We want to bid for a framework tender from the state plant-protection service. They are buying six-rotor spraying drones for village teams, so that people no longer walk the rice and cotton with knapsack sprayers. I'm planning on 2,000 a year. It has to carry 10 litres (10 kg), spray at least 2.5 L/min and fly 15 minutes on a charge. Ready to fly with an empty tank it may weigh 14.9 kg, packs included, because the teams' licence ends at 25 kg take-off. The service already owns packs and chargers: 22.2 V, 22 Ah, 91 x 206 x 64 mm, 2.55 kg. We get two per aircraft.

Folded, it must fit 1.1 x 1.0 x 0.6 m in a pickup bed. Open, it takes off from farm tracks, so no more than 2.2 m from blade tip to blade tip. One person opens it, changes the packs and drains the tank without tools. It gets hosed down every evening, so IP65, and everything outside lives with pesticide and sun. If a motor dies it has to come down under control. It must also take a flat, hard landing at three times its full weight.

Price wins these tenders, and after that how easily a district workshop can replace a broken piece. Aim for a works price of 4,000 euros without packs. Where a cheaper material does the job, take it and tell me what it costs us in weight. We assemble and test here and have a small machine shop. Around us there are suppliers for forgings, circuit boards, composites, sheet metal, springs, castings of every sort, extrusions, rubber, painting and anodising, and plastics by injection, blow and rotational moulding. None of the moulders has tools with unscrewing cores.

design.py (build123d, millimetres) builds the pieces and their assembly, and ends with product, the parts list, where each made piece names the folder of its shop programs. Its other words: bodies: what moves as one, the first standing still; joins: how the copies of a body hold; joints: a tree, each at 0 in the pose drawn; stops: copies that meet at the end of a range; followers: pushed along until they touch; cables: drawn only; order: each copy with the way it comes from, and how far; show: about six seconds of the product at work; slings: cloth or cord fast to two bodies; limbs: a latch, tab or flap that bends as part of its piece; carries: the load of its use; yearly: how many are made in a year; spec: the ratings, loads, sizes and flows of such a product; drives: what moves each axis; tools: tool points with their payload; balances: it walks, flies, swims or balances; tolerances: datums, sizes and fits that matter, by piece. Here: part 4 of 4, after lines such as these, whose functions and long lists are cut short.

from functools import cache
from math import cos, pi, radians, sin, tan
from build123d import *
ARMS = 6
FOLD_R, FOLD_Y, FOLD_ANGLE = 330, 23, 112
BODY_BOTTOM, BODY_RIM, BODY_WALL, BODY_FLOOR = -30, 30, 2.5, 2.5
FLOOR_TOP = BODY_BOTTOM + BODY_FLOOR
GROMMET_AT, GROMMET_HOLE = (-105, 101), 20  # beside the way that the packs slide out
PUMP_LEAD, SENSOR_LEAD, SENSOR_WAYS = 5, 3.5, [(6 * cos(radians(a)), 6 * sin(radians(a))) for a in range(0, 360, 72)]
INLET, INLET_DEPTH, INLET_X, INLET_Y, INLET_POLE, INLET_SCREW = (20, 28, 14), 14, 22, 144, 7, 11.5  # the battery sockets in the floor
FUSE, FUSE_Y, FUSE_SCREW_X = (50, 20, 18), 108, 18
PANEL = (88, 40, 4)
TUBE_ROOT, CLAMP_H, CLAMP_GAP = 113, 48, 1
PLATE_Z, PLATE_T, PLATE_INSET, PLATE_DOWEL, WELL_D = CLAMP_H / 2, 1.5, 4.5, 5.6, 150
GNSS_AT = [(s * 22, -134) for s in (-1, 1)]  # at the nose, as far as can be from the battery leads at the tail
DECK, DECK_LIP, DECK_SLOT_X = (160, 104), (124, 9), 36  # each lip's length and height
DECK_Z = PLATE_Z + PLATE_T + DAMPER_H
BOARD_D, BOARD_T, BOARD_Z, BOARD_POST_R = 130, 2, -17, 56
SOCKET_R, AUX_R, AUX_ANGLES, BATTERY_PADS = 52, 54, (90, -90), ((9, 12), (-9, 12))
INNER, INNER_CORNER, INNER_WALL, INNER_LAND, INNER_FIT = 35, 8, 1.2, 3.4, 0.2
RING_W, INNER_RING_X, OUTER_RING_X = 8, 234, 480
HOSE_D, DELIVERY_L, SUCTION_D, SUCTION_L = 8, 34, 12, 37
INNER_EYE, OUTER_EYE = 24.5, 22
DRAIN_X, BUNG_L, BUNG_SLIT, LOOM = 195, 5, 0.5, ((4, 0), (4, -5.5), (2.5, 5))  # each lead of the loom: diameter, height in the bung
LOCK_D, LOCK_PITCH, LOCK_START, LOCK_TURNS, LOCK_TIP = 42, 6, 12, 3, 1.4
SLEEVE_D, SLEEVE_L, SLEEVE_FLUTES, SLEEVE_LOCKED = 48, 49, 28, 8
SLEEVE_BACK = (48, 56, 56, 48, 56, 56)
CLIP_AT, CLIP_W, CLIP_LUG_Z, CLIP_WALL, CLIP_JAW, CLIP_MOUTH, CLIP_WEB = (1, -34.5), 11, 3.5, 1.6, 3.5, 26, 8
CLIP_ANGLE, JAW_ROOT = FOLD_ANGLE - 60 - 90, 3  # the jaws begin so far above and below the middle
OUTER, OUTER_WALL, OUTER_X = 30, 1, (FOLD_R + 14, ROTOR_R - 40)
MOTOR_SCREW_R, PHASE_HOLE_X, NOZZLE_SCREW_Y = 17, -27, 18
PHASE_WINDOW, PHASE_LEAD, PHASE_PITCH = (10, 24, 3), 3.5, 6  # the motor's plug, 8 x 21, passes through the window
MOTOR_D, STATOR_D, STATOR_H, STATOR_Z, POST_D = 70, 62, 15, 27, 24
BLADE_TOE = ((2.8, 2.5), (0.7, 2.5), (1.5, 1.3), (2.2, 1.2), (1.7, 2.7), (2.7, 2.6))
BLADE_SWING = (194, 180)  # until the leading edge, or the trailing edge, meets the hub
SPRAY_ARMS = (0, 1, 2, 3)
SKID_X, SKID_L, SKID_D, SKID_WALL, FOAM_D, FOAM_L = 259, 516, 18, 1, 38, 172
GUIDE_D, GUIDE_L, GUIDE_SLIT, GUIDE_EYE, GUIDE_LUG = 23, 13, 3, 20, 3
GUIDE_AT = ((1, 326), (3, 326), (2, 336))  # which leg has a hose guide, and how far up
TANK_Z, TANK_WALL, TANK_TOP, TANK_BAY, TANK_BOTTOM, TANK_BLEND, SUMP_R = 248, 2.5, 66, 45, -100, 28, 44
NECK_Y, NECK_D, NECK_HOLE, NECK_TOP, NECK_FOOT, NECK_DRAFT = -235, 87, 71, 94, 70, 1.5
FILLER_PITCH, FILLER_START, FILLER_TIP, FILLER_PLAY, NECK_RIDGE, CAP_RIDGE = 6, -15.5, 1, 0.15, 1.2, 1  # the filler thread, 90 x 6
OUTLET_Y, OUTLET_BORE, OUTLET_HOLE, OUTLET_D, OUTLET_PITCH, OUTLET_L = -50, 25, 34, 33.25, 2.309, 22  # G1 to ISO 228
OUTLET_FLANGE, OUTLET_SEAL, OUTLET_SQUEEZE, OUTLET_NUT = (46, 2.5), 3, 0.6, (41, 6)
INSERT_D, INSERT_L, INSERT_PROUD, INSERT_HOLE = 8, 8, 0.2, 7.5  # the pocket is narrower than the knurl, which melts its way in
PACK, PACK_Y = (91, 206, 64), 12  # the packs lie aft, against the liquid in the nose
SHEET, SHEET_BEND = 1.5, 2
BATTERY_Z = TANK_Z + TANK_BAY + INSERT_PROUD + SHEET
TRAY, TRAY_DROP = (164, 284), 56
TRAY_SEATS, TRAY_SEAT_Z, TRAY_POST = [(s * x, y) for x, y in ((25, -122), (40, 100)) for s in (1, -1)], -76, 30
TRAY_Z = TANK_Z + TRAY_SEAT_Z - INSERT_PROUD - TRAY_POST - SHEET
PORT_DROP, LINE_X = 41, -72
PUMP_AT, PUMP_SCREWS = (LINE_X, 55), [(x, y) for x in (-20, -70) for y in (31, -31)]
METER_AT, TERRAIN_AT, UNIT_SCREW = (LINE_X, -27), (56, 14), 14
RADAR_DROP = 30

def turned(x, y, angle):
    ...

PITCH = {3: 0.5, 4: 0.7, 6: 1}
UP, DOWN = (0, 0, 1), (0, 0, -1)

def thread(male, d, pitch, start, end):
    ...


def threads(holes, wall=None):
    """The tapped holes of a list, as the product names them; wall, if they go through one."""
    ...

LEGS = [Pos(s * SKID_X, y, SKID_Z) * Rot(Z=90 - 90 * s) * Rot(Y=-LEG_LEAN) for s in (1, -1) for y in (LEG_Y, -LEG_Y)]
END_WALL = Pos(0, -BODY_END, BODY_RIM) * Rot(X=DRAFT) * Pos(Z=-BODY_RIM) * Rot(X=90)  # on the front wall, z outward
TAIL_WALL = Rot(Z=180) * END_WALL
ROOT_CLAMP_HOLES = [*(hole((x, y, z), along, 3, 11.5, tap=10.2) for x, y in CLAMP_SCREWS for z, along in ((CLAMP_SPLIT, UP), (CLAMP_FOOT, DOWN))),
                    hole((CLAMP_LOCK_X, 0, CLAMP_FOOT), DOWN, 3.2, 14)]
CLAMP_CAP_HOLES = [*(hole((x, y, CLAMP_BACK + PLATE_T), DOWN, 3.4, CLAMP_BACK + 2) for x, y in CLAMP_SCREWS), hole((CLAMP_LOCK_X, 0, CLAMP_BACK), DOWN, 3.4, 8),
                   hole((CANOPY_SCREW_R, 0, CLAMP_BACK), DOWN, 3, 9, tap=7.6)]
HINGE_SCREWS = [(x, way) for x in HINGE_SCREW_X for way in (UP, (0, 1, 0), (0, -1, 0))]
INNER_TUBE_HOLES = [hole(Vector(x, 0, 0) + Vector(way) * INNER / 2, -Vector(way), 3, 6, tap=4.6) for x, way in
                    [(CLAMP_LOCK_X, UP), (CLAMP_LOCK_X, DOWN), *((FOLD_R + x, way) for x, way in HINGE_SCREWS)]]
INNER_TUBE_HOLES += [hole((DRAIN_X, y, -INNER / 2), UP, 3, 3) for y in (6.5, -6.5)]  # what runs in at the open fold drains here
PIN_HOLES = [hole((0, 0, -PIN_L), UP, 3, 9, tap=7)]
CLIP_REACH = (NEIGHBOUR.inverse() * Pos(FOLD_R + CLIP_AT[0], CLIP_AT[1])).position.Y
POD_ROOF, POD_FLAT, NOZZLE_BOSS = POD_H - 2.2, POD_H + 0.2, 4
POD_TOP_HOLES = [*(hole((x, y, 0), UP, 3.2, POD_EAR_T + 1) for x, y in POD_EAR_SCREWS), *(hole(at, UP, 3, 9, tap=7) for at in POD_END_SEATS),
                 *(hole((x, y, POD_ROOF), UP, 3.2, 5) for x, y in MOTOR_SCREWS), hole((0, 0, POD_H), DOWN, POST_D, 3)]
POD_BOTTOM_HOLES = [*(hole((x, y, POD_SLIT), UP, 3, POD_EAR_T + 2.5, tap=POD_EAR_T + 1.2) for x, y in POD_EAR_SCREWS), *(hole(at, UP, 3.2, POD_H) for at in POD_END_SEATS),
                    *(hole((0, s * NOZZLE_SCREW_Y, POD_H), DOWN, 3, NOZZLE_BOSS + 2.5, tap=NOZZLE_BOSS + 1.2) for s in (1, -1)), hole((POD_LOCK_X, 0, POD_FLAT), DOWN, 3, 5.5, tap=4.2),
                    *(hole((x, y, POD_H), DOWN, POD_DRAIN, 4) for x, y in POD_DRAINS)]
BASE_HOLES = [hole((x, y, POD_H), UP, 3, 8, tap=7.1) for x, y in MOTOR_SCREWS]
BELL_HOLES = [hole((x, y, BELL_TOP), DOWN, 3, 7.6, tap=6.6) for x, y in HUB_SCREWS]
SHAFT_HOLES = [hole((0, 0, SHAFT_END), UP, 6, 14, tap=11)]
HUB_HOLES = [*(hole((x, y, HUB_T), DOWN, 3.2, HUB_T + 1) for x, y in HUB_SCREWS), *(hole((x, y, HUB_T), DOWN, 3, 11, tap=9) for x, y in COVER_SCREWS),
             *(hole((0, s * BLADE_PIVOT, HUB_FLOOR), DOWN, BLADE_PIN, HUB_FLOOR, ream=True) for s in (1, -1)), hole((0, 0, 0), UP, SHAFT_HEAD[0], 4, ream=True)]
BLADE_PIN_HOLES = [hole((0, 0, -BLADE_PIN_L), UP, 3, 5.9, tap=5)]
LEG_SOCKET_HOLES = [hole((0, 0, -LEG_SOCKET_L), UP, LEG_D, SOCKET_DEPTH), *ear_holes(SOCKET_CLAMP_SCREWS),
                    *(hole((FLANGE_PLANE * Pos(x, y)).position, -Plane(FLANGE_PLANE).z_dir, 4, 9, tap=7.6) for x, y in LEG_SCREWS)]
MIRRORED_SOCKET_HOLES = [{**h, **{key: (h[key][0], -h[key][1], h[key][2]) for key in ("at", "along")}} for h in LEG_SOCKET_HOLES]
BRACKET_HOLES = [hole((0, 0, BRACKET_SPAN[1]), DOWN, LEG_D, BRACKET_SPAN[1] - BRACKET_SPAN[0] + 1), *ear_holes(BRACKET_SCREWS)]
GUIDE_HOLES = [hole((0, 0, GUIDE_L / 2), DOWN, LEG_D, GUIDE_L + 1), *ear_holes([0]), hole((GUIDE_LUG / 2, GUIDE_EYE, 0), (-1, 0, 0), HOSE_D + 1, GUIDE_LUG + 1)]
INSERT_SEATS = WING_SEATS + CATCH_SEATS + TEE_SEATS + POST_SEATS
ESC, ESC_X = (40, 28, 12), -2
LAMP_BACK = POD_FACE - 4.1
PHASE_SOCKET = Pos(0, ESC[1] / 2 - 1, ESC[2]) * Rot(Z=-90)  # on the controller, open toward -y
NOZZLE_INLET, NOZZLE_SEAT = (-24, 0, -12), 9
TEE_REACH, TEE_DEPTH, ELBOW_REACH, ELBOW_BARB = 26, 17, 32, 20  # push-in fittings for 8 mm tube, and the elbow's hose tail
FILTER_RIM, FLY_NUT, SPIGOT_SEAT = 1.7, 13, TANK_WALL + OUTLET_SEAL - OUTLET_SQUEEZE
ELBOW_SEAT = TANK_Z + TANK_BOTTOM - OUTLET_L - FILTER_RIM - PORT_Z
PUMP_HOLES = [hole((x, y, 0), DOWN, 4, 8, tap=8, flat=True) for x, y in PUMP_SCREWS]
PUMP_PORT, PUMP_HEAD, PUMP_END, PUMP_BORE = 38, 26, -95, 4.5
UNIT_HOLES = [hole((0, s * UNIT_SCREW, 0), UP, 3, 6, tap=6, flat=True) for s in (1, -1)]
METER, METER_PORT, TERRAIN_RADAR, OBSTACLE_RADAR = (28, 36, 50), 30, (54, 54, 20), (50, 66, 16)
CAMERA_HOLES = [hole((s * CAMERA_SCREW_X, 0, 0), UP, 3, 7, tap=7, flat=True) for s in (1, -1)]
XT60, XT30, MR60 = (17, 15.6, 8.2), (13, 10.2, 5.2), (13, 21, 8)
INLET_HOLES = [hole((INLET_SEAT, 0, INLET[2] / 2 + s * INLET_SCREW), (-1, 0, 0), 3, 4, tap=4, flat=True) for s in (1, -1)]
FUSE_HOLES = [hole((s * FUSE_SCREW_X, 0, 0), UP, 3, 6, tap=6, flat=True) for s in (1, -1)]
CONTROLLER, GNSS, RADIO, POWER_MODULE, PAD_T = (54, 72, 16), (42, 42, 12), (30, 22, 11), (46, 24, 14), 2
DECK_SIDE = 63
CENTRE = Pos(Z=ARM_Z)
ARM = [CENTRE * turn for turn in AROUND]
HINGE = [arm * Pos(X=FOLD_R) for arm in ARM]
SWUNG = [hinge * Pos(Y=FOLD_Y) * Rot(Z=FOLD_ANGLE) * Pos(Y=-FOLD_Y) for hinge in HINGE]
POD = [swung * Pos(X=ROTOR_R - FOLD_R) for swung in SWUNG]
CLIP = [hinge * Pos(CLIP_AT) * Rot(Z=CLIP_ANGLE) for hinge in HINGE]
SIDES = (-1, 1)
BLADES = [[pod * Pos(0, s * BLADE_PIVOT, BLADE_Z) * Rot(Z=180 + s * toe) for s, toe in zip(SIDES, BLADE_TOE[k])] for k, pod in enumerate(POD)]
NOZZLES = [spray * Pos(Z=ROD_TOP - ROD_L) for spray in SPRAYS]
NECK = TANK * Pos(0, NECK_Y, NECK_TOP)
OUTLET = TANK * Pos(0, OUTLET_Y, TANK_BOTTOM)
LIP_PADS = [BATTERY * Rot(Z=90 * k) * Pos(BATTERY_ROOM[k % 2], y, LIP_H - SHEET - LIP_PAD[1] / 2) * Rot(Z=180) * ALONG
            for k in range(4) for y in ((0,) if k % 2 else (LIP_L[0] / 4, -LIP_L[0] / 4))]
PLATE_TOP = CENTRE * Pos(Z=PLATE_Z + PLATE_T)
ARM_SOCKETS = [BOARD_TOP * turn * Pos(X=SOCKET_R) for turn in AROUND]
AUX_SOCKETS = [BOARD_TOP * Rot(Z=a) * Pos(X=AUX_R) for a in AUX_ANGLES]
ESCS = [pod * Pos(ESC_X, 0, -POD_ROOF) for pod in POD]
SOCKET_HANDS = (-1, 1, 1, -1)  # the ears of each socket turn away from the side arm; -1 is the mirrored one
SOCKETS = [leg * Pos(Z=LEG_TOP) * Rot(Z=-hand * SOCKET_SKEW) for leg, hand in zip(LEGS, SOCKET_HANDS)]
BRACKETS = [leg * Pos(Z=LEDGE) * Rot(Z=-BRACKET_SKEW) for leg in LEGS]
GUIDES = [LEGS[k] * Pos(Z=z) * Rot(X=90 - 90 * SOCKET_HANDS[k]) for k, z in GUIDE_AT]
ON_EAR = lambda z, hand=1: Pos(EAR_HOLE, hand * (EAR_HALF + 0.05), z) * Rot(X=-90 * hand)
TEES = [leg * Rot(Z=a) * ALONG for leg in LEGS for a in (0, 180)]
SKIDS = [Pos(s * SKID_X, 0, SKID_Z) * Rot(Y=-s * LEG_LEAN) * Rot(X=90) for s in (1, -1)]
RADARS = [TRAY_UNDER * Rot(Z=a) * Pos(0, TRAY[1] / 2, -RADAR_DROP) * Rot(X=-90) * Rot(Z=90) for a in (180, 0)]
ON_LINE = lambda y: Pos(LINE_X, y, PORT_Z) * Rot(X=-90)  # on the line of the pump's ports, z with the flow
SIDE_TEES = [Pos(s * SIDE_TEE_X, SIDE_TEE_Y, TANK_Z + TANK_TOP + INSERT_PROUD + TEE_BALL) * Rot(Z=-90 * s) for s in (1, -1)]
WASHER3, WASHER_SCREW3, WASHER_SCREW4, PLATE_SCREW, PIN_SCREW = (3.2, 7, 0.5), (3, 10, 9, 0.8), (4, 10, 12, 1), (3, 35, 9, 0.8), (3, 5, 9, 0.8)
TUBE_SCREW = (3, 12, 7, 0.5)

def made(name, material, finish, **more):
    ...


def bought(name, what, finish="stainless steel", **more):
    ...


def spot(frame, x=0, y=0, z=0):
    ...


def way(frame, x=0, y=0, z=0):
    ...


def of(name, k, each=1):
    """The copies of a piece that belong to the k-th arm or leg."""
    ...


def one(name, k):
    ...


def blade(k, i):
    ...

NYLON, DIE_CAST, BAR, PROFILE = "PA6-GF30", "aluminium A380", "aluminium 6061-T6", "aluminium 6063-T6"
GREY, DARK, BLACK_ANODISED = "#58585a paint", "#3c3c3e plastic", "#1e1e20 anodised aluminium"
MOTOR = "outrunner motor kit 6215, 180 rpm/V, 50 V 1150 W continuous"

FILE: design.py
# Every machine screw and plain nut goes on with medium threadlocker; joins lists it only on the rotors
SCREWS = {"ISO7380 M3x6": ("Hinge screw", "Pivot screw", "Pod lock screw", "Nozzle screw", "Sensor screw", "Radar screw", "Battery socket screw", "Fuse screw",
                           "Receiver screw"),
          "ISO7380 M3x16": ("Lower tube screw",), "ISO7380 M3x18": ("Clip screw",), "ISO7380 M3x20": ("Canopy screw",), "ISO7380 M4x12": ("Hose tee screw",),
          "ISO7380 M6x10": ("Shaft screw",), "ISO4762 M3x8": ("Motor screw",), "ISO4762 M3x10": ("Cover screw",),
          "ISO4762 M3x12": ("Camera screw", "Pod clamp screw", "Leg clamp screw", "Guide screw", "Bracket clamp screw"), "ISO4762 M3x25": ("Pod end screw", "Hub screw"),
          "ISO4762 M4x8": ("Pump screw",), "ISO4762 M4x12": ("Tank screw",), "TAPPING 2.9x9.5": ("Board screw", "Skid screw", "Rod screw"),
          "TAPPING 2.9x13": ("Tee screw",), "ISO10511 M3": ("Clip nut",), "ISO7089 M6": ("Shaft washer",), "ISO2338 3x6": ("Tube key",),
          "BEARING 6800": ("Bearing outer ring", "Bearing inner ring")}


def male(d, length):
    return thread(True, d, PITCH[d], (0, 0, 0), (0, 0, -length))


def captive(name, kind, size, grams):
    d, length, washer, thick = size
    return bought(name, f"{kind} screw M{d} x {length} with a captive washer {washer} x {thick}", material="stainless steel 304", grams=grams, threads=[male(d, length - thick)])


pieces = dict([
    made("Centre body", NYLON, "#232325 plastic"),
    made("Canopy", "ASA", "#17181c glossy plastic"),
    made("Canopy gasket", "silicone", "#d8d2b4 rubber"),
    made("Front panel", BAR, BLACK_ANODISED),
    made("Distribution board", "FR4", "black plastic"),
    made("Root clamp", DIE_CAST, "aluminium", threads=threads(ROOT_CLAMP_HOLES)),
    made("Clamp cap", DIE_CAST, "aluminium", threads=threads(CLAMP_CAP_HOLES)),
    made("Upper plate", "aluminium 5052-H32", BLACK_ANODISED),
    made("Deck", "aluminium 5052-H32", BLACK_ANODISED),
    made("Controller pad", "foam", "black foam"),
    made("Root collar", "rubber EPDM", "#505052 rubber"),
    made("Inner tube", PROFILE, "#6c6c6e anodised aluminium", threads=threads(INNER_TUBE_HOLES, INNER_LAND)),
    made("Loom bung", "foam", "black foam"),
    made("Inner hose ring", "rubber EPDM", "#555557 rubber"),
    made("Outer hose ring", "rubber EPDM", "#404042 rubber"),
    made("Fixed hinge", DIE_CAST, GREY),
    made("Moving hinge", DIE_CAST, GREY),
    made("Pivot bush", "brass C360", "brass"),
    made("Pivot pin", "stainless steel 303", "stainless steel", threads=threads(PIN_HOLES)),
    made("Lock sleeve", NYLON, "#505052 plastic"),
    made("Stowage clip", "acetal (POM)", "#2c2c2e plastic"),
    made("Pod top", DIE_CAST, "#3e3e40 paint", threads=threads(POD_TOP_HOLES)),
    made("Pod bottom", DIE_CAST, "#3e3e40 paint", threads=threads(POD_BOTTOM_HOLES)),
    made("Lead bush", "rubber EPDM", "black rubber"),
    made("Pod gasket", "foam", "black foam"),
    made("Motor base", BAR, BLACK_ANODISED, threads=threads(BASE_HOLES)),
    made("Bearing spacer", BAR, "aluminium"),
    made("Motor bell", BAR, "#98989a anodised aluminium", threads=threads(BELL_HOLES)),
    made("Motor shaft", "stainless steel 303", "stainless steel", threads=threads(SHAFT_HOLES)),
    made("Hub", DIE_CAST, "#7c7c7e paint", threads=threads(HUB_HOLES)),
    made("Hub cover", DIE_CAST, "#7c7c7e paint"),
    made("Blade pin", "stainless steel 420", "stainless steel", threads=threads(BLADE_PIN_HOLES)),
    made("Clockwise blade", NYLON, DARK),
    made("Anticlockwise blade", NYLON, DARK),
    made("Nozzle root", "silicone", "black rubber"),
    made("Nozzle bush", BAR, "aluminium"),
    made("Nozzle rod", BAR, BLACK_ANODISED),
    made("Leg socket", DIE_CAST, "black paint", threads=threads(LEG_SOCKET_HOLES)),
    made("Mirrored leg socket", DIE_CAST, "black paint", threads=threads(MIRRORED_SOCKET_HOLES)),
    made("Leg", BAR, "#6c6c6e anodised aluminium"),
    made("Hose guide", DIE_CAST, "#2c2c2e paint", threads=threads(GUIDE_HOLES)),
    made("Tank bracket", DIE_CAST, "#2c2c2e paint", threads=threads(BRACKET_HOLES)),
    made("Tee half", NYLON, DARK),
    made("Skid", BAR, "#48484a anodised aluminium"),
    made("Skid sleeve", "foam", "#242426 foam"),
    made("Tank", "HDPE", "#ececec plastic"),
    made("Filler cap", "PP", "#464648 plastic"),
    made("Cap gasket", "rubber EPDM", "black rubber"),
    made("Cap strap", "rubber EPDM", "#505052 rubber"),
    made("Strainer", "PP", "black plastic"),
    made("Battery plate", "aluminium 5052-H32", BLACK_ANODISED),
    made("Battery pad", "foam", "black foam"),
    made("Lip pad", "foam", "black foam"),
    made("Pump tray", "aluminium 5052-H32", BLACK_ANODISED),
    *(bought(name, what) for what, names in SCREWS.items() for name in names),
    bought("Sealing washer", "NYLON M3", "white plastic"),
    captive("Floor screw", "button", WASHER_SCREW3, 1),
    captive("Blade pin screw", "button", PIN_SCREW, 0.8),
    captive("Plate screw", "socket cap", PLATE_SCREW, 2.5),
    captive("Upper tube screw", "socket cap", TUBE_SCREW, 1.1),
    captive("Tray screw", "socket cap", WASHER_SCREW4, 2.5),
    captive("Socket screw", "socket cap", WASHER_SCREW4, 2.5),
    bought("Tank insert", "knurled heat-set insert M4, 8 x 8", "brass", material="brass C360", grams=2.6, threads=[thread(False, 4, PITCH[4], (0, 0, 0), (0, 0, -INSERT_L))]),
    bought("Tray post", "hexagon spacer M4 x 30, 8 across flats, male and female", "aluminium", material=BAR, grams=4.4,
           threads=[male(4, 7), thread(False, 4, 0.7, (0, 0, TRAY_POST), (0, 0, TRAY_POST - 10))]),
    bought("Battery stud", "shoulder screw M4, shoulder 5.5 x 2.3, flat head 14", material="stainless steel 304", grams=3.8, threads=[male(4, 6)]),
    bought("Battery plate screw", "knurled thumb screw M4 x 8 with a 14 mm collar and a nylon head", "black plastic", material="stainless steel 304", grams=3.6, threads=[male(4, 8)]),
    bought("Sleeve brake ring", "ORING 32.5x1.5", "black rubber", material="rubber EPDM"),
    bought("Preload spring", "crest-to-crest wave spring 10.3 x 12.9, free height 5, 40 N at 3", material="stainless spring steel 301", grams=0.3),
    bought("Pod spacer", "hollow dowel 3.2 x 5 x 4", material="stainless steel 304", grams=0.4),
    bought("Blade bush", "plain bearing bush 6 x 10 x 10 to ISO 2795", "bronze", material="sintered bronze", grams=3.3),
    bought("Pivot washer", "ISO7093 M3 large washer", material="stainless steel 304", grams=0.3),
    bought("Wave washer", "wave spring washer 6.4 x 12 x 0.25, free height 1.5, 30 N at 0.8", material="stainless spring steel 301", grams=0.2),
    bought("Blade washer", "acetal thrust washer 6.2 x 16 x 1", "white plastic", material="acetal (POM)", grams=0.2),
    bought("Deck damper", "silicone damper ball 13 x 11 for 6.5 holes, 0.6 N/mm", "#3a6ea5 rubber", material="silicone", grams=0.8),
    bought("Bell putty", "epoxy balancing putty, 2.5 g/cm3", "#3a6ea5 plastic", grams=0.14),
    bought("Hub putty", "tungsten-filled epoxy balancing putty, 8 g/cm3", "#3a3a3c plastic", grams=0.23),
    bought("Rod pin", "slotted spring pin 4 x 24 to ISO 13337", material="stainless spring steel 301", grams=1),
    bought("Outer tube", "roll-wrapped carbon fibre tube 30 x 28, cut to 318 and drilled", "#2a2a2c plastic", material="carbon fibre", grams=45),  # a glass outer ply insulates it
    bought("Stator", MOTOR, "copper", grams=165),
    bought("Magnet ring", MOTOR, "#6a6a6c paint", grams=85),
    bought("Motor controller", "potted field-oriented motor controller 80 A, 6 to 14 cells, with MR60 socket", "black plastic", grams=48),  # the kit's own, for the pod
    bought("Phase plug", "MR60 three-pole cable plug 60 A", "yellow plastic", grams=4),
    bought("Arm lamp", "LED navigation lamp 5 V 1 W", "#38383a plastic", grams=9),
    bought("Tail lamp", "LED status lamp 5 V 0.5 W", "#202022 plastic", grams=4),
    bought("Camera", "waterproof FPV camera with two lamps, 12 V 6 W", "#505052 plastic", grams=70, threads=threads(CAMERA_HOLES)),
    bought("Flight controller", "agricultural flight controller with two barometers, 5 V 5 W", "#8a8a8c anodised aluminium", grams=85),
    bought("Satellite receiver", "GNSS receiver with compass, 5 V 0.5 W", "black plastic", grams=30, threads=threads(UNIT_HOLES)),
    bought("Radio", "2.4 GHz control and video receiver, 12 V 3 W", "black plastic", grams=20),
    bought("Power module", "step-down power module, 60 V in, 5 V and 12 V 40 W out, with fuse", "black plastic", grams=40),
    bought("Arm socket", "XT60PW board socket 60 A", "yellow plastic", grams=4),
    bought("Arm plug", "XT60 cable plug 60 A", "yellow plastic", grams=4),
    bought("Accessory socket", "XT30PW board socket 30 A", "yellow plastic", grams=2),
    bought("Accessory plug", "XT30 cable plug 30 A", "yellow plastic", grams=2),
    bought("Battery socket", "two-pole flanged panel socket, 150 A, 300 A peak", "black plastic", grams=16, threads=threads(INLET_HOLES)),
    bought("Battery plug", "two-pole latching anti-spark cable plug, 150 A, 300 A peak", "red plastic", grams=14),
    bought("Main fuse", "bolt-down fuse 150 A 58 V in a covered holder", "black plastic", grams=30, threads=threads(FUSE_HOLES)),
    bought("Grommet", "slit multi-cable grommet for a 20 mm hole, one lead of 5 and five of 3.5", "black rubber", material="rubber EPDM", grams=1.5),
    bought("Battery pack", "smart lithium polymer battery 6S 22.2 V 22000 mAh with protection and thermistor", "#26262a plastic", grams=2550),
    bought("Battery strap", "hook-and-loop battery strap 25 mm", "black fabric", material="fabric", grams=12),
    bought("Pump", "brushless diaphragm pump with controller and PWM input, 48 V 60 W, 5 L/min", "black plastic", grams=390, threads=threads(PUMP_HOLES)),
    bought("Flow meter", "flow meter with empty-tank sensor, 5 V", "black plastic", grams=40, threads=threads(UNIT_HOLES)),
    bought("Terrain radar", "terrain radar 24 GHz, 12 V 2 W", "black plastic", grams=65, threads=threads(UNIT_HOLES)),
    bought("Obstacle radar", "obstacle radar 24 GHz, 12 V 2 W", "black plastic", grams=60, threads=threads(UNIT_HOLES)),
    bought("Nozzle", "flat-fan nozzle 110-02 for 1 to 4 bar, in a holder with anti-drip valve", "#d2ae22 plastic", material="acetal (POM)", grams=18),  # size and colour to ISO 10625
    bought("Hose tee", "push-in tee 8 mm with a mounting lug", "black plastic", material="acetal (POM)", grams=9),
    bought("Pump cross", "push-in cross 8 mm", "black plastic", material="acetal (POM)", grams=10),
    bought("Drain tap", "shut-off tap with an 8 mm stem for push-in fittings and a tail for 10 mm hose, 8 bar", "black plastic", material="acetal (POM)", grams=8),
    bought("Delivery hose", "soft polyurethane hose 8 x 6, 34 long, 8 bar", "clear", material="TPU", grams=0.9),
    bought("Right riser hose", "soft polyurethane hose 8 x 6, 510 long, 8 bar", "clear", material="TPU", grams=13),
    bought("Left riser hose", "soft polyurethane hose 8 x 6, 365 long, 8 bar", "clear", material="TPU", grams=10),
    bought("Delivery clip", "one-ear hose clip 8 mm", material="stainless steel 304", grams=0.8),
    bought("Suction clip", "one-ear hose clip 12 mm", material="stainless steel 304", grams=1.1),
    bought("Suction hose", "soft polyurethane hose 12 x 9.5, 37 long", "clear", material="TPU", grams=2),
    bought("Outlet hose", "polyurethane suction hose 16 x 10 with a steel spiral, 180 long, bend radius 20, 0.85 bar of vacuum", "clear", material="TPU", grams=28),
    bought("Outlet clip", "one-ear hose clip 16 mm", material="stainless steel 304", grams=1.4),
    bought("Outlet bulkhead", "bulkhead tank fitting G1", "black plastic", material="PP", grams=12, threads=[thread(True, OUTLET_D, OUTLET_PITCH, (0, 0, -OUTLET_L), (0, 0, TANK_WALL))]),
    bought("Outlet seal", "flat rubber washer for G1, 46 x 3", "black rubber", material="rubber EPDM", grams=2.7),
    bought("Outlet nut", "back nut G1", "black plastic", material="PP", grams=3.2, threads=[thread(False, OUTLET_D, OUTLET_PITCH, (0, 0, 0), (0, 0, OUTLET_NUT[1]))]),
    bought("Outlet elbow", "swivel elbow with a tail for 10 mm hose and a G1 fly nut", "black plastic", material="PP", grams=13,
           threads=[thread(False, OUTLET_D, OUTLET_PITCH, (0, 0, ELBOW_SEAT + FLY_NUT), (0, 0, ELBOW_SEAT))]),
    bought("Outlet filter", "cone filter 50 mesh on a rubber rim", "black rubber", material="rubber EPDM", grams=3),
    bought("Strainer mesh", "polypropylene mesh cup 30 mesh", "white plastic", material="PP", grams=3),
    bought("Breather", "push-in rubber breather valve 8 mm", "#505052 rubber", material="rubber EPDM", grams=1),
])

EACH, RISERS = range(ARMS), ["Right riser hose-1", "Left riser hose-1"]
LOCKED = [-360 * back / LOCK_PITCH for back in SLEEVE_BACK]
bodies, joints, limbs, followers, stops, drives, joins = {"frame": ["Centre body-1"]}, [], [], [], [], [], []
for k in EACH:
    n, before, after = k + 1, (k - 1) % ARMS, (k + 1) % ARMS
    spray = SPRAY_ARMS.index(k) if k in SPRAY_ARMS else None
    bodies[f"arm {n}"] = [*(one(p, k) for p in ("Moving hinge", "Pivot pin", "Pivot washer", "Pivot screw", "Outer tube", "Tube key", "Outer hose ring", "Pod top", "Pod bottom",
                                                "Pod lock screw", "Motor controller", "Phase plug", "Arm lamp", "Motor base", "Stator", "Bearing spacer")), *of("Lead bush", k, 2),
                          *of("Pod gasket", k, 2), *of("Pod spacer", k, 2), *of("Pod clamp screw", k, 4), *of("Pod end screw", k, 2), *of("Motor screw", k, 4), *of("Bearing outer ring", k, 2)]
    bodies[f"sleeve {n}"] = [one("Lock sleeve", k), one("Sleeve brake ring", k)]
    bodies[f"clip {n}"] = [one(p, k) for p in ("Stowage clip", "Clip screw", "Clip nut")]
    bodies[f"rotor {n}"] = [*(one(p, k) for p in ("Motor bell", "Magnet ring", "Motor shaft", "Preload spring", "Shaft washer", "Shaft screw", "Hub", "Hub cover", "Bell putty", "Hub putty")),
                            *of("Bearing inner ring", k, 2), *of("Blade pin screw", k, 2),
                            *of("Blade pin", k, 2), *of("Blade washer", k, 4), *of("Wave washer", k, 2), *of("Cover screw", k, 2), *of("Hub screw", k, 4)]
    # An arm can be straightened once its neighbour has swung away from its hinge.
    clear, spread = {f"fold {before + 1}": -40}, {f"fold {j + 1}": -FOLD_ANGLE for j in EACH}
    joints += [
        dict(name=f"fold {n}", type="hinge", on="frame", moves=f"arm {n}", at=spot(HINGE[k], 0, FOLD_Y), axis=UP,
             range=[-FOLD_ANGLE, 0], after=clear, holds_by=[one("Stowage clip", after), one("Outer tube", k)]),
        dict(name=f"lock {n}", type="screw", on=f"arm {n}", moves=f"sleeve {n}", at=spot(SWUNG[k], SLEEVE_LOCKED + SLEEVE_BACK[k] + SLEEVE_L - 3), axis=way(SWUNG[k], 1),
             pitch=LOCK_PITCH, range=[LOCKED[k], 0], after=spread, comes_out=True, slack=True),
        dict(name=f"clip {n}", type="hinge", on="frame", moves=f"clip {n}", at=spot(CLIP[k]), axis=UP,
             range=[-180 - CLIP_ANGLE, 0], after=clear, holds_by=[one("Stowage clip", k), one("Fixed hinge", k)]),
        dict(name=f"rotor {n}", type="hinge", on=f"arm {n}", moves=f"rotor {n}", at=spot(POD[k], z=STATOR_Z), axis=UP, after=spread),
    ]
    for i, (s, toe) in enumerate(zip(SIDES, BLADE_TOE[k])):
        bodies[f"blade {n}{'ab'[i]}"] = [blade(k, i), one("Blade bush", 2 * k + i)]
        joins += [[one("Blade bush", 2 * k + i), blade(k, i), "press"], [one("Blade pin", 2 * k + i), one("Hub cover", k), "press"],
                  [one("Blade pin screw", 2 * k + i), one("Blade pin", 2 * k + i), "glue"]]
        joints.append(dict(name=f"blade {n}{'ab'[i]}", type="hinge", on=f"rotor {n}", moves=f"blade {n}{'ab'[i]}",
                           at=spot(BLADES[k][i]), axis=(0, 0, -s), range=[0, BLADE_SWING[(k + i) % 2] + toe], after=spread,
                           holds_by=[f"Blade washer-{4 * k + 2 * i + 2}", blade(k, i)]))
    for s, side in zip(SIDES, ("lower", "upper")):
        x, z = CLIP_REACH - OUTER / 2, s * JAW_ROOT
        limbs.append(dict(name=f"{side} jaw {n}", of=one("Stowage clip", k), box=[[x - 5, -CLIP_W, min(z, s * OUTER)], [x + 40, CLIP_W, max(z, s * OUTER)]],
                          at=spot(CLIP[k], x, 0, z), axis=way(CLIP[k], 0, -s), range=[0, 5.5]))
        followers.append(dict(joint=f"{side} jaw {n}", between=[f"{side} jaw {n}", one("Outer tube", before)], toward=-1))
    stops += [dict(joint=f"fold {n}", at=-FOLD_ANGLE, between=[one("Moving hinge", k), one("Fixed hinge", k)]),
              dict(joint=f"fold {n}", at=0, between=[one("Outer tube", k), one("Stowage clip", after)]),
              dict(joint=f"clip {n}", at=0, between=[one("Stowage clip", k), one("Fixed hinge", k)])]
    # 0.053 N m per ampere: 23 A for good, 53 A at most. Hover with a full tank is 1.15 N m at 4100 rpm; 6000 rpm gives 96 N for 2.5 N m.
    drives.append(dict(joint=f"rotor {n}", by=[one("Stator", k), one("Magnet ring", k)], rated=1.2, peak=2.8, speed=36000, brake=False))
    joins += [[one(a, k), one(b, k), how] for a, b, how in (
        ("Root clamp", "Inner tube", "clamp"), ("Clamp cap", "Inner tube", "clamp"), ("Inner tube", "Fixed hinge", "glue"), ("Loom bung", "Inner tube", "press"),
        ("Tube key", "Moving hinge", "glue"), ("Sleeve brake ring", "Lock sleeve", "snap"), ("Phase plug", "Motor controller", "press"),
        ("Root collar", "Inner tube", "press"), ("Inner hose ring", "Inner tube", "press"), ("Outer hose ring", "Outer tube", "press"),
        ("Outer tube", "Moving hinge", "glue"), ("Pod top", "Outer tube", "clamp"), ("Pod bottom", "Outer tube", "clamp"), ("Motor controller", "Pod bottom", "glue"),
        ("Stator", "Motor base", "glue"), ("Magnet ring", "Motor bell", "glue"), ("Motor shaft", "Motor bell", "press"), ("Shaft screw", "Motor shaft", "glue"),
        ("Bell putty", "Magnet ring", "glue"), ("Hub putty", "Hub", "glue"), ("Arm plug", "Arm socket", "press"))]
    joins += [[c, one("Pod top", k), "snap"] for c in of("Lead bush", k, 2)]
    joins += [*([c, one("Pod bottom", k), "glue"] for c in of("Pod gasket", k, 2)), *([c, one("Motor bell", k), "glue"] for c in of("Hub screw", k, 4))]
    joins += [[c, one("Motor base", k), "glue"] for c in of("Bearing outer ring", k, 2)]
    joins += [*([c, one("Fixed hinge", k), "press"] for c in of("Pivot bush", k, 2)), [one("Arm socket", k), "Distribution board-1", "solder"]]
    if spray is not None:
        bodies[f"arm {n}"] += [*(one(p, spray) for p in ("Nozzle root", "Nozzle rod", "Rod pin", "Nozzle", "Rod screw")), *of("Nozzle bush", spray, 2), *of("Nozzle screw", spray, 2)]
        joins += [[one(a, spray), one(b, spray), "press"] for a, b in (("Nozzle rod", "Nozzle root"), ("Rod pin", "Nozzle rod"))]
bodies["cap"] = ["Filler cap-1", "Cap gasket-1", "Breather-1"]
joints.append(dict(name="cap", type="screw", on="frame", moves="cap", at=spot(NECK), axis=UP, pitch=FILLER_PITCH, range=[0, 1080], comes_out=True))
LEG_SOCKETS = [one("Leg socket" if hand > 0 else "Mirrored leg socket", k // 2) for k, hand in enumerate(SOCKET_HANDS)]
for k in range(4):
    joins += [[one("Leg", k), c, "clamp"] for c in (LEG_SOCKETS[k], one("Tank bracket", k), *of("Tee half", k, 2))] + [[one("Skid sleeve", k), one("Skid", k // 2), "press"]]
joins += [*([one("Leg", k), one("Hose guide", i), "clamp"] for i, (k, z) in enumerate(GUIDE_AT)), *([c, "Tank-1", "press"] for c in of("Tank insert", 0, len(INSERT_SEATS))),
          *([c, "Deck-1", "glue"] for c in ("Controller pad-1", "Radio-1", "Power module-1")), ["Cap gasket-1", "Filler cap-1", "press"],
          ["Flight controller-1", "Controller pad-1", "glue"], *([c, sheet, "snap"] for c in of("Deck damper", 0, 4) for sheet in ("Upper plate-1", "Deck-1")),
          *([one("Accessory socket", i), "Distribution board-1", "solder"] for i in (0, 1)), *([one("Accessory plug", i), one("Accessory socket", i), "press"] for i in (0, 1)),
          ["Tail lamp-1", "Centre body-1", "glue"], ["Grommet-1", "Centre body-1", "snap"], ["Strainer mesh-1", "Strainer-1", "weld"], ["Breather-1", "Filler cap-1", "press"],
          *([c, "Battery plate-1", "glue"] for c in of("Battery pad", 0, 2) + of("Lip pad", 0, 6)), *([one("Battery plug", i), one("Battery socket", i), "snap"] for i in (0, 1)),
          ["Drain tap-1", "Pump cross-1", "press"], ["Delivery hose-1", "Pump cross-1", "press"], ["Delivery hose-1", "Pump-1", "press"],
          *([riser, tee, "press"] for i, riser in enumerate(RISERS) for tee in ("Pump cross-1", one("Hose tee", i))),
          ["Delivery clip-1", "Delivery hose-1", "clamp"], *([c, f"{line} hose-1", "clamp"] for line in ("Outlet", "Suction") for c in of(f"{line} clip", 0, 2)),
          *(["Outlet hose-1", c, "press"] for c in ("Outlet elbow-1", "Flow meter-1")), *(["Suction hose-1", c, "press"] for c in ("Flow meter-1", "Pump-1")),
          *([s, p, "tie"] for s in of("Battery strap", 0, 2) for p in (*of("Battery pack", 0, 2), "Battery plate-1"))]


def cable(d, finish, *stations):
    """Each station is a body, a frame, and a point and a heading in that frame."""
    return dict(d=d, finish=finish, through=[[body, spot(frame, *at), way(frame, *heading)] for body, frame, at, heading in stations])


def fixed(frame, *points):
    return [("frame", frame, at, heading) for at, heading in points]


X, Y, BACK, NEAR, WORLD = (1, 0, 0), (0, 1, 0), (-1, 0, 0), (0, -1, 0), Pos()
RED, BLACK, SIGNAL, HOSE = "red rubber", "black rubber", "dark grey rubber", "clear"
FC_Z, TOP_OF_BOARD = DECK_Z + SHEET + PAD_T + 9, BOARD_Z + BOARD_T

#   44.4 V (50.4 full), 78 A in hover with a full tank, 250 A for seconds at 6000 rpm: two 6S packs, each on its own latching anti-spark plug, are put in series
#     by the 150 A main fuse; a pair of 8 AWG leads goes to the distribution board. Pulling either plug isolates the aircraft.
#   Each motor, 53 A peak (42 A from the packs): its own 80 A controller in the pod, fed by a twisted 12 AWG pair from an XT60 socket behind a 60 A fuse;
#     three phase leads on an MR60 plug to the stator; throttle and telemetry on one signal lead from the flight controller. No brake, no encoder.
#     The arm lamp runs from the controller's 5 V.
#   Pump, 1.4 A: rear XT30 socket, fused 5 A on the board. Its own signal lead from the flight controller starts it and sets its speed; without pulses it stands.
#   12 V 2.5 A and 5 V 2 A: power module on the front XT30 socket, fused 5 A, to the flight controller, which feeds radio, satellite receivers,
#     camera, tail lamp, flow meter and the three radars through their own multi-core leads.
#   Stopping: the handset disarms all six controllers and the pump through the radio and the flight controller.
# The three leads of an arm cross its fold in one braided sleeve. That sleeve and the small plugs of the signal leads are left out
COIL_X, COIL_PITCH, COIL_R, COIL_TURNS = 128, 68, 5, 2


def loom(k, z0, z):
    """A lead from the bung to the pod. In the inner tube the loom lies in loose turns, which open to take up the 45 mm that the straight arm gives back."""
    coil = []
    for step in range(1, 4 * COIL_TURNS):
        cy, cz = turned(COIL_R if 1 < step < 4 * COIL_TURNS - 1 else COIL_R / 2, z0, 90 * step)
        coil.append(((COIL_X + COIL_PITCH * step / 4, cy, cz), (COIL_PITCH / (2 * pi), -cz, cy)))
    return [*fixed(ARM[k], *(((x, 0, z0), X) for x in (TUBE_ROOT - 1, TUBE_ROOT + BUNG_L + 1)), *coil), *fixed(HINGE[k], ((-40, 0, z), X), ((10, 0, z), (1, 0.4, 0))),
            (f"arm {k + 1}", SWUNG[k], (40, 0, z), X), (f"arm {k + 1}", POD[k], (-70, 0, z), X)]


cables = []
for k in EACH:
    arm = f"arm {k + 1}"
    for colour, (d, z0), y, z in zip((RED, BLACK), LOOM, (3.6, -3.6), (-3, -7.5)):
        cables.append(cable(d, colour, *fixed(ARM[k], ((SOCKET_R + XT60[0] + 12, y, TOP_OF_BOARD + 4.1), X), ((96, 0, z - 1), (1, -0.08 * y, 0.4))), *loom(k, z0, z),
                            (arm, POD[k], (ESC_X - ESC[0] / 2, y, z - 4), X)))
    sx, sy = (1, 1, -1, -1, -1, 1)[k], (12, 28, 28, 12, -24, -24)[k]
    cables.append(cable(LOOM[2][0], SIGNAL, *fixed(CENTRE, ((sx * CONTROLLER[0] / 2, sy, FC_Z), (sx, 0, 0)), ((sx * DECK_SLOT_X, sy, FC_Z - 9), DOWN), ((sx * DECK_SLOT_X, sy, 26), DOWN)),
                        *fixed(ARM[k], ((75, 0, 6), X)), *loom(k, LOOM[2][1], 2), (arm, POD[k], (-44, 3, 1), (1, 0.2, -0.1)), (arm, POD[k], (ESC_X - ESC[0] / 2, 9.5, -7), X)))
    # the phase leads loop round the pod's wall, 60 mm each, so that its halves part far enough to reach the plug
    for j in (-1, 0, 1):
        loop = (((3 * j - 14.5, -22.5 - 1.5 * j, 3.8 * j + 0.5), (-1, 0, 0.1 * j + 0.1)), ((PHASE_HOLE_X, -11 - 0.5 * j, 2.5 + 5 * j), (0, 1, 0.5 + 0.5 * j)))
        cables.append(cable(PHASE_LEAD, BLACK, (arm, ESCS[k] * PHASE_SOCKET, (MR60[0] + 12, 7 * j, MR60[2] / 2), X), *((arm, POD[k], at, heading) for at, heading in loop),
                            *((arm, POD[k], (PHASE_HOLE_X, -j * PHASE_PITCH, z), UP) for z in (POD_ROOF - 1, STATOR_Z - 2.5))))
    cables.append(cable(1.5, SIGNAL, (arm, POD[k], (12, 0, ESC[2] - POD_ROOF), UP), (arm, POD[k], (LAMP_BACK, 0, 4), X)))

# each pack to its plug; the inner poles in a loop to the fuse, the outer ones side by side to the board, so that their fields cancel
MAIN_LEAD, LEAD_Z, INLET_TOP = 6.5, BATTERY_Z + 20, BODY_BOTTOM + INLET[0]
for s, outer, inner, pad_at in ((1, RED, BLACK, BATTERY_PADS[0]), (-1, BLACK, RED, BATTERY_PADS[1])):
    near, far, pair = s * (INLET_X - INLET_POLE), s * (INLET_X + INLET_POLE), s * MAIN_LEAD / 2
    cables += [cable(MAIN_LEAD, colour, *fixed(WORLD, ((x, PACK_Y + PACK[1] / 2, LEAD_Z), Y)), *fixed(CENTRE, ((x, INLET_Y, BODY_BOTTOM - 12), UP)))
               for colour, x in ((outer, far), (inner, near))]
    cables += [cable(MAIN_LEAD, inner, *fixed(CENTRE, ((near, INLET_Y, INLET_TOP), UP), ((near, FUSE_Y + 16, 10), NEAR), ((near, FUSE_Y - 4, FLOOR_TOP + FUSE[2]), DOWN))),
               cable(MAIN_LEAD, outer, *fixed(CENTRE, ((far, INLET_Y, INLET_TOP), UP), ((s * 18, 120, 18), (-s * 0.7, -1, 0.1)), ((pair, 84, 14), (0, -1, -0.1)),
                                              ((pair, pad_at[1] + 24, 8), (0, -1, -0.1)), ((*pad_at, TOP_OF_BOARD), DOWN)))]

# avionics on the deck and at the nose
DECK_LEAD, FC_END = DECK_Z + SHEET + 7, CONTROLLER[1] / 2
cables += [
    *(cable(2.5, colour, *fixed(CENTRE, ((x, -AUX_R - XT30[0] - 12, TOP_OF_BOARD + 2.6), NEAR), ((18, x - 92, 4), (1, 0, 0.6)), ((62, x - 76, 14), (1, 0.3, 0)),
                                ((94 - x / 2, -62, 26), (0.2, 0.4, 1)), ((78 - x / 2, -48 - x / 2, DECK_LEAD + 3), (-1, 0.6, 0)), ((DECK_SIDE - x, -POWER_MODULE[0] / 2, DECK_LEAD), Y)))
      for colour, x in ((RED, -2.5), (BLACK, 2.5))),
    *(cable(d, SIGNAL, *fixed(CENTRE, ((s * (DECK_SIDE - unit[1] / 2), 0, DECK_LEAD), (-s, 0, 0)), ((s * CONTROLLER[0] / 2, 0, DECK_LEAD), (-s, 0, 0))))
      for s, unit, d in ((1, POWER_MODULE, 3), (-1, RADIO, 2.5))),
    *(cable(2.5, SIGNAL, *fixed(PLATE_TOP, ((x, y + GNSS[1] / 2, 7), Y)), *fixed(CENTRE, ((x, -85, DECK_LEAD), Y), ((x, -FC_END, DECK_LEAD), Y))) for x, y in GNSS_AT),
    cable(3.5, SIGNAL, *fixed(CENTRE * END_WALL, ((0, 0, PANEL[2]), DOWN), ((0, 0, -12), DOWN)),
          *fixed(CENTRE, ((-8, -78, 14), (0, 1, 0.3)), ((-8, -60, DECK_Z), (0, 0.3, 1)), ((-8, -FC_END, FC_Z), Y))),
    cable(2.5, SIGNAL, *fixed(CENTRE * TAIL_WALL, ((0, 0, -8), DOWN)),
          *fixed(CENTRE, ((0, 138, 5), (0, -1, 0.4)), ((0, FUSE_Y + 4, PLATE_Z + 1), (0, -0.6, 1)), ((8, 86, FC_Z - 1), NEAR), ((12, FC_END, FC_Z - 1), NEAR))),
]


def up_the_back(dx=0, dy=0):
    """From under the tank, up its left rear corner and beside the battery plate's way, through the grommet."""
    gx, gy = GROMMET_AT[0] + dx, GROMMET_AT[1] + dy
    return [*fixed(WORLD, ((gx, 148 + dy, TRAY_Z + 18), (0, 0.5, 1)), ((gx, 161 + dy, TANK_Z), UP), ((gx, 146 + dy, 312), (0, -0.7, 1))),
            *fixed(CENTRE, ((gx, gy, BODY_BOTTOM - 12), UP), ((gx, gy, FLOOR_TOP + 4), UP))]


def behind_the_pump(dy):
    """From the end of the pump's motor, round to the left."""
    return [((PUMP_AT[0] - PUMP_END, PUMP_AT[1] - dy, TRAY_Z - 27), X), ((44 + dy, 80, UNDER - 6), Y), ((20, 106 + dy, UNDER), BACK), ((-80, 110 + dy, UNDER), (-1, 0.2, 0))]


# signal leads under the tank, to the flight controller: rear radar, terrain radar, flow meter, front radar, pump
UNDER, RADAR_Z = TRAY_Z - 10, TRAY_Z - RADAR_DROP
for i, ((dx, dy), start) in enumerate(zip(SENSOR_WAYS, (
        [((-OBSTACLE_RADAR[1] / 2, TRAY[1] / 2 + 8, RADAR_Z), BACK), ((-80, 142, RADAR_Z + 10), (-1, -0.1, 0.6))],
        [((TERRAIN_AT[0], TERRAIN_AT[1] + TERRAIN_RADAR[1] / 2, UNDER), Y), ((56, 85, UNDER), Y), ((22, 117, UNDER), BACK), ((-78, 121, UNDER), (-1, 0.2, 0))],
        [((LINE_X - METER[0] / 2, METER_AT[1], UNDER), BACK), ((-109, 0, UNDER), Y), ((-109, 105, UNDER), Y)],
        [((-OBSTACLE_RADAR[1] / 2, -TRAY[1] / 2 - 8, RADAR_Z), BACK), ((-100, -108, UNDER), (-0.3, 1, 0)), ((-114, 0, UNDER), Y), ((-114, 100, UNDER), Y)],
        behind_the_pump(6)))):
    cables.append(cable(SENSOR_LEAD, SIGNAL, *fixed(WORLD, *start), *up_the_back(dx, dy),
                        *fixed(CENTRE, ((-102 + dx, 78 + dy, 5 + dy), (0.2, -1, 0.8)), ((-96 + dx, 58 + dy, PLATE_Z + 1), (0.4, -0.3, 1)),
                               ((-70, 52 + 4 * i, FC_Z - 1), X), ((-40 + 6 * i, 52 + 4 * i, FC_Z - 1), X), ((-22 + 6 * i, FC_END, FC_Z - 1), NEAR))))

# the pump's power lead goes the same way, to its socket on the board
cables.append(cable(PUMP_LEAD, BLACK, *fixed(WORLD, *behind_the_pump(0)), *up_the_back(),
                    *fixed(CENTRE, ((-90, 82, 8), (1, -1, 0.6)), ((-58, 74, 14), (1, 0.2, -0.1)), ((-14, 95, -2), (1, 0, -0.5)),
                           ((0, AUX_R + XT30[0] + 12, TOP_OF_BOARD + 2.6), NEAR))))

# Liquid: tank, filter, elbow, flow meter, pump, cross with the drain tap; up each side of the tank to a tee
for s, side_k, rear_k in ((1, 0, 1), (-1, 3, 2)):
    here, eye = Pos(SIDE_TEES[s < 0].position), GUIDES[s < 0] * Pos(Y=GUIDE_EYE)
    for k, start in ((side_k, [*fixed(here, ((0, -TEE_REACH, 0), NEAR)), *fixed(eye, ((0, 0, 0), X)), *fixed(here, ((s * 60, -26, 38), (s * 0.25, 0.7, 0.8)))]),
                     (rear_k, fixed(here, ((0, TEE_REACH, 0), Y), ((s * 4, 60, 2), (s * 0.1, 1, 0.1)), ((s * 8, 98, 16), (0, 1, 0.6)), ((-s * 2, 136, 46), (-s * 0.4, 1, 0.7))))):
        arm = f"arm {k + 1}"
        cables.append(cable(HOSE_D, HOSE, *start, *fixed(ARM[k], ((200, 0, -36), (1, 0, 0.6)), ((INNER_RING_X - 2, 0, -INNER_EYE), X),
                                                         ((INNER_RING_X + RING_W + 2, 0, -INNER_EYE), X), ((290, 0, -32), X)),
                            ("frame", HINGE[k], (6, 3, -37), (1, 0.7, 0)), (arm, SWUNG[k], (50, 0, -33), X), (arm, SWUNG[k], (112, 0, -31), X),
                            (arm, SWUNG[k], (OUTER_RING_X - FOLD_R - 2, 0, -OUTER_EYE), X), (arm, SWUNG[k], (OUTER_RING_X - FOLD_R + RING_W + 2, 0, -OUTER_EYE), X),
                            (arm, POD[k], (-120, 0, -70), (1, 0, -1)), (arm, NOZZLES[SPRAY_ARMS.index(k)], NOZZLE_INLET, X)))


def put(copies, frame=Pos(), direction=UP, travel=30, **more):
    return {"put": [copies] if isinstance(copies, str) else copies, "from": way(frame, *direction), "travel": travel, **more}


def group(name, first, *steps):
    return {"group": name, "steps": [{"put": [first] if isinstance(first, str) else first}, *steps]}


order = [
    {"put": ["Centre body-1"]}, put("Front panel-1", END_WALL), put("Camera-1", END_WALL), put(of("Camera screw", 0, 2), END_WALL, DOWN, 14),
    put("Tail lamp-1", TAIL_WALL), put("Grommet-1", direction=DOWN), put([*of("Battery socket", 0, 2), "Main fuse-1"], travel=70),
    put(of("Battery socket screw", 0, 4) + of("Fuse screw", 0, 2), direction=DOWN),
    put(LEG_SOCKETS, direction=DOWN), put(of("Socket screw", 0, 16), travel=70), put(of("Root clamp", 0, 6), travel=70), put(of("Floor screw", 0, 24), direction=DOWN),
    group("board", "Distribution board-1", put(of("Arm socket", 0, 6) + of("Accessory socket", 0, 2))), put("@board", travel=70), put(of("Board screw", 0, 4), travel=70),
]
for k in EACH:
    order += [
        group(f"inner arm {k + 1}", one("Inner tube", k), put(one("Inner hose ring", k), ARM[k], X, 90), put(one("Fixed hinge", k), ARM[k], X, 60),
              *(put(of("Hinge screw", k, 6)[i::3], ARM[k], HINGE_SCREWS[i][1], 10) for i in range(3)), *(put(c, direction=d) for c, d in zip(of("Pivot bush", k, 2), (UP, DOWN)))),
        put(one("Root collar", k), ARM[k], X), put(f"@inner arm {k + 1}", ARM[k], X, 80), put(one("Lower tube screw", k), direction=DOWN),
    ]
order += [
    put(of("Clamp cap", 0, 6), travel=40),
    group("plate", "Upper plate-1", put(of("Deck damper", 0, 4) + of("Satellite receiver", 0, 2)), put(of("Receiver screw", 0, 4), direction=DOWN)),
    put("@plate"), put(of("Plate screw", 0, 24) + of("Upper tube screw", 0, 6), travel=45),
    *(step for k in range(4) for step in (put(one("Leg", k), LEGS[k], DOWN, 50), put(of("Leg clamp screw", k, 2), SOCKETS[k] * ON_EAR(0, SOCKET_HANDS[k]), travel=14))),
    *(step for i, (k, z) in enumerate(GUIDE_AT) for step in (put(one("Hose guide", i), LEGS[k], DOWN, z + 10), put(one("Guide screw", i), GUIDES[i], Y, 14))),
    group("tray", "Pump tray-1", *(step for i in (0, 1) for step in (put(one("Obstacle radar", i), RADARS[i]), put(of("Radar screw", i, 2), RADARS[i], DOWN, 10))),
          group("pump", "Pump-1", *(put(c, direction=Y) for c in ("Delivery hose-1", "Delivery clip-1", "Pump cross-1", "Drain tap-1")),
                *(put(c, direction=NEAR, travel=45) for c in ("Suction hose-1", "Suction clip-2", "Suction clip-1", "Flow meter-1"))),
          put(["@pump", "Terrain radar-1"], direction=DOWN, travel=60), put(of("Pump screw", 0, 4) + of("Sensor screw", 0, 4))),
    group("tank", "Tank-1", *(put(one("Tank insert", i), seat, travel=12) for i, seat in enumerate(INSERT_SEATS)),
          group("bulkhead", "Outlet bulkhead-1", put("Outlet seal-1", direction=DOWN)),
          {"put": ["@bulkhead"], "path": [[0, 0, 125], [0, NECK_Y - OUTLET_Y, 0], [0, 0, 110]]},  # in through the filler
          put(["Outlet nut-1", *of("Tray post", 0, 4)], direction=DOWN), put("@tray", direction=DOWN, travel=70), put(of("Tray screw", 0, 4), direction=DOWN),
          put("Outlet filter-1", direction=DOWN, travel=60), put("Outlet elbow-1", direction=DOWN),
          put(of("Hose tee", 0, 2) + of("Battery stud", 0, 2)), put(of("Hose tee screw", 0, 2)),
          put(of("Outlet clip", 0, 2), direction=NEAR), {"put": [*RISERS, "Outlet hose-1"], "in_place": "threaded"},
          group("strainer", "Strainer-1", put("Strainer mesh-1", travel=60)), put("@strainer", travel=70),
          group("cap", "Filler cap-1", put("Cap gasket-1", direction=DOWN)), put("@cap", lead=FILLER_PITCH, at=spot(NECK)),
          {"put": ["Cap strap-1"], "in_place": "tied"}, put("Breather-1")),
    put("@tank", direction=DOWN, travel=380),
    *(step for k in range(4) for step in (put(one("Tank bracket", k), LEGS[k], DOWN, 250), put(one("Tank screw", k), LEGS[k], DOWN, 45),
                                          put(of("Bracket clamp screw", k, 2), BRACKETS[k], Y, 14))),
    *(put(one("Tee half", i), TEES[i]) for i in range(0, 8, 2)),
    *(put(one("Skid", i), LEGS[2 * i], BACK) for i in (0, 1)),
    *(put(one("Tee half", i), TEES[i]) for i in range(1, 8, 2)),
    *(put([one("Tee screw", i), one("Skid screw", i)], TEES[i], travel=16) for i in range(8)),
    *(put(one("Skid sleeve", i), SKIDS[i // 2], DOWN if i % 2 else UP, FOAM_L + 10) for i in range(4)),
]
for k in EACH:
    n, spray = k + 1, SPRAY_ARMS.index(k) if k in SPRAY_ARMS else None
    inner, outer, washers = of("Bearing inner ring", k, 2), of("Bearing outer ring", k, 2), of("Blade washer", k, 4)
    nozzle_steps = [] if spray is None else [*(put(c, direction=DOWN) for c in (one("Nozzle root", spray), of("Nozzle bush", spray, 2), of("Nozzle screw", spray, 2),
                                                                                one("Nozzle rod", spray), one("Nozzle", spray))),
                                             put([one("Rod pin", spray), one("Rod screw", spray)], POD[k], Y)]
    order += [
        group(f"outer arm {n}", one("Moving hinge", k), put(one("Outer tube", k), SWUNG[k], X, 60), put(one("Tube key", k), SWUNG[k], Y, 10),
              group(f"sleeve {n}", one("Lock sleeve", k), put(one("Sleeve brake ring", k), SWUNG[k], X, 10)),
              put(f"@sleeve {n}", SWUNG[k], X, 290), put(one("Outer hose ring", k), SWUNG[k], X, 200),
              group(f"pod {n}", one("Motor base", k), put([inner[1], outer[1]], direction=DOWN),
                    put(one("Bearing spacer", k), direction=DOWN), put([inner[0], outer[0]], direction=DOWN), put(one("Stator", k)),
                    group(f"bell {n}", one("Motor bell", k), put(one("Motor shaft", k), travel=40), put(one("Magnet ring", k), direction=DOWN),
                          # spun on its bearing seats, and balanced to BELL_UNBALANCE
                          put([one("Bell putty", k), one("Preload spring", k)], direction=DOWN)),
                    put(f"@bell {n}", travel=40),
                    put(one("Shaft washer", k), direction=DOWN), put(one("Shaft screw", k), direction=DOWN), put(one("Pod top", k), direction=DOWN),
                    # the stator's plug has gone down through the window; the bush closes round its leads
                    put(of("Motor screw", k, 4), direction=DOWN), *(put(c, direction=DOWN) for c in of("Lead bush", k, 2)), put(one("Arm lamp", k), direction=DOWN)),
              put(f"@pod {n}", travel=40), group(f"pod floor {n}", one("Pod bottom", k), put([one("Motor controller", k), *of("Pod gasket", k, 2)]), put(of("Pod spacer", k, 2)),
                                                 {"put": [one("Phase plug", k)], "path": [[8 * v for v in way(POD[k], 0, -1)], [0, 0, 30]]}),
              put(f"@pod floor {n}", direction=DOWN),
              put(of("Pod clamp screw", k, 4)), put([*of("Pod end screw", k, 2), one("Pod lock screw", k)], direction=DOWN), *nozzle_steps),
        {"put": [f"@outer arm {n}"], "path": [[30 * v for v in way(HINGE[k], 1, 0.8)], [0, 0, 260]]},
        put(one("Pivot pin", k), direction=DOWN, travel=60), put(one("Pivot washer", k)), put(one("Pivot screw", k)),
    ]
for k in EACH:
    order += [{"put": [one("Stowage clip", k)], "path": [[40 * v for v in way(CLIP[k], 0, -1)], [35 * v for v in way(CLIP[k], -1)], [0, 0, 100]]},
              put(one("Clip screw", k)), put(one("Clip nut", k), direction=DOWN)]
# The looms are drawn through the open arms, plug first. Each bung is laid round its leads and pushed home from the well, and then the looms are plugged in.
order += [*({"put": [one("Loom bung", k)], "path": [[18 * v for v in way(ARM[k], -1)], [0, 0, 6], [25 * v for v in way(ARM[k], -1)], [0, 0, 90]]} for k in EACH),
          *({"put": [c], "path": [[9 * v for v in way(at, 1)], [0, 0, 18], [30 * v for v in way(at, -1)], [0, 0, 90]]}
            for c, at in zip(of("Arm plug", 0, ARMS) + of("Accessory plug", 0, 2), ARM_SOCKETS + AUX_SOCKETS)),
          put("Deck-1"), put(["Controller pad-1", "Radio-1", "Power module-1"]),
          put("Flight controller-1"), put("Canopy gasket-1"), put("Canopy-1", travel=50), put(of("Sealing washer", 0, 6)), put(of("Canopy screw", 0, 6), travel=40)]
# Each propeller takes two blades of one class, within BLADE_MATCH. Spread on an arbor in its pilot bore, it is trimmed with putty to PROPELLER_UNBALANCE, and stays a set.
for k in EACH:
    washers = of("Blade washer", k, 4)
    blades = [group(f"blade {k + 1}{i}", blade(k, i), put(one("Blade bush", 2 * k + i))) for i in (0, 1)]
    order += [group(f"propeller {k + 1}", one("Hub", k), put(washers[0::2]), *blades, put(f"@blade {k + 1}{1 - k % 2}"), put(f"@blade {k + 1}{k % 2}"),
                    put(washers[1::2]), put(of("Wave washer", k, 2)), group(f"cover {k + 1}", one("Hub cover", k), put(of("Blade pin", k, 2), direction=DOWN)),
                    put(f"@cover {k + 1}"), put(of("Cover screw", k, 2)),
                    put(of("Blade pin screw", k, 2), direction=DOWN), put(one("Hub putty", k), direction=DOWN)), put(f"@propeller {k + 1}"), put(of("Hub screw", k, 4))]
order += [group("battery", "Battery plate-1", put(of("Battery pad", 0, 2)), *(put(one("Lip pad", i), at) for i, at in enumerate(LIP_PADS)),
                *(put(c) for c in of("Battery pack", 0, 2)), {"put": of("Battery strap", 0, 2), "in_place": "tied"}),
          put("@battery", direction=Y, travel=300), put(of("Battery plate screw", 0, 2), travel=12), put(of("Battery plug", 0, 2), direction=DOWN, travel=INLET_DEPTH + 4)]


def all_arms(joint, value):
    return {joint.format(k + 1): value(k) for k in EACH}


product = {
    "name": "Six-rotor folding spray drone, 10 litres",
    "yearly": 2000,
    "pieces": pieces, "bodies": bodies, "joins": joins, "joints": joints, "stops": stops, "drives": drives, "order": order, "cables": cables,
    "limbs": limbs, "followers": followers,
    "slings": [["Cap strap-1", "frame", "cap"]],
    "balances": True,
    "tolerances": {"together": [["Hub", "Hub cover"]]},  # the blade pins' holes are reamed from below, with the cover screwed on; the two stay a pair
    "tools": [{"on": "Tank-1", "at": [0, 0, TANK_Z], "payload_kg": 10}],
    "show": [
        {"move": all_arms("fold {}", lambda k: -FOLD_ANGLE), "seconds": 1.6},
        {"move": {**all_arms("lock {}", lambda k: LOCKED[k]), **all_arms("clip {}", lambda k: -180 - CLIP_ANGLE)}, "seconds": 1},
        {"move": {**all_arms("blade {}a", lambda k: 90 + BLADE_TOE[k][0]), **all_arms("blade {}b", lambda k: 90 + BLADE_TOE[k][1])}, "seconds": 1},
        {"move": all_arms("rotor {}", lambda k: 1440 if k % 2 else -1440), "seconds": 3, "steady": True},
    ],
    "carries": [{"on": ["Tank-1"], "newtons": 100}],
    "spec": {"size": [945, 848, 500], "grams": 14900, "volts": 44.4, "ip": 65, "run_hours": 0.25,
             "flows": [{"of": "water", "bar": 0.1, "in": spot(OUTLET, z=-10), "out": spot(ON_LINE(PUMP_AT[1] - PUMP_HEAD)), "bore": 4},
                       {"of": "water", "bar": 3.5, "in": spot(ON_LINE(PUMP_AT[1] + PUMP_HEAD)), "out": spot(SIDE_TEES[0], TEE_REACH - 3), "bore": 4}]},
}
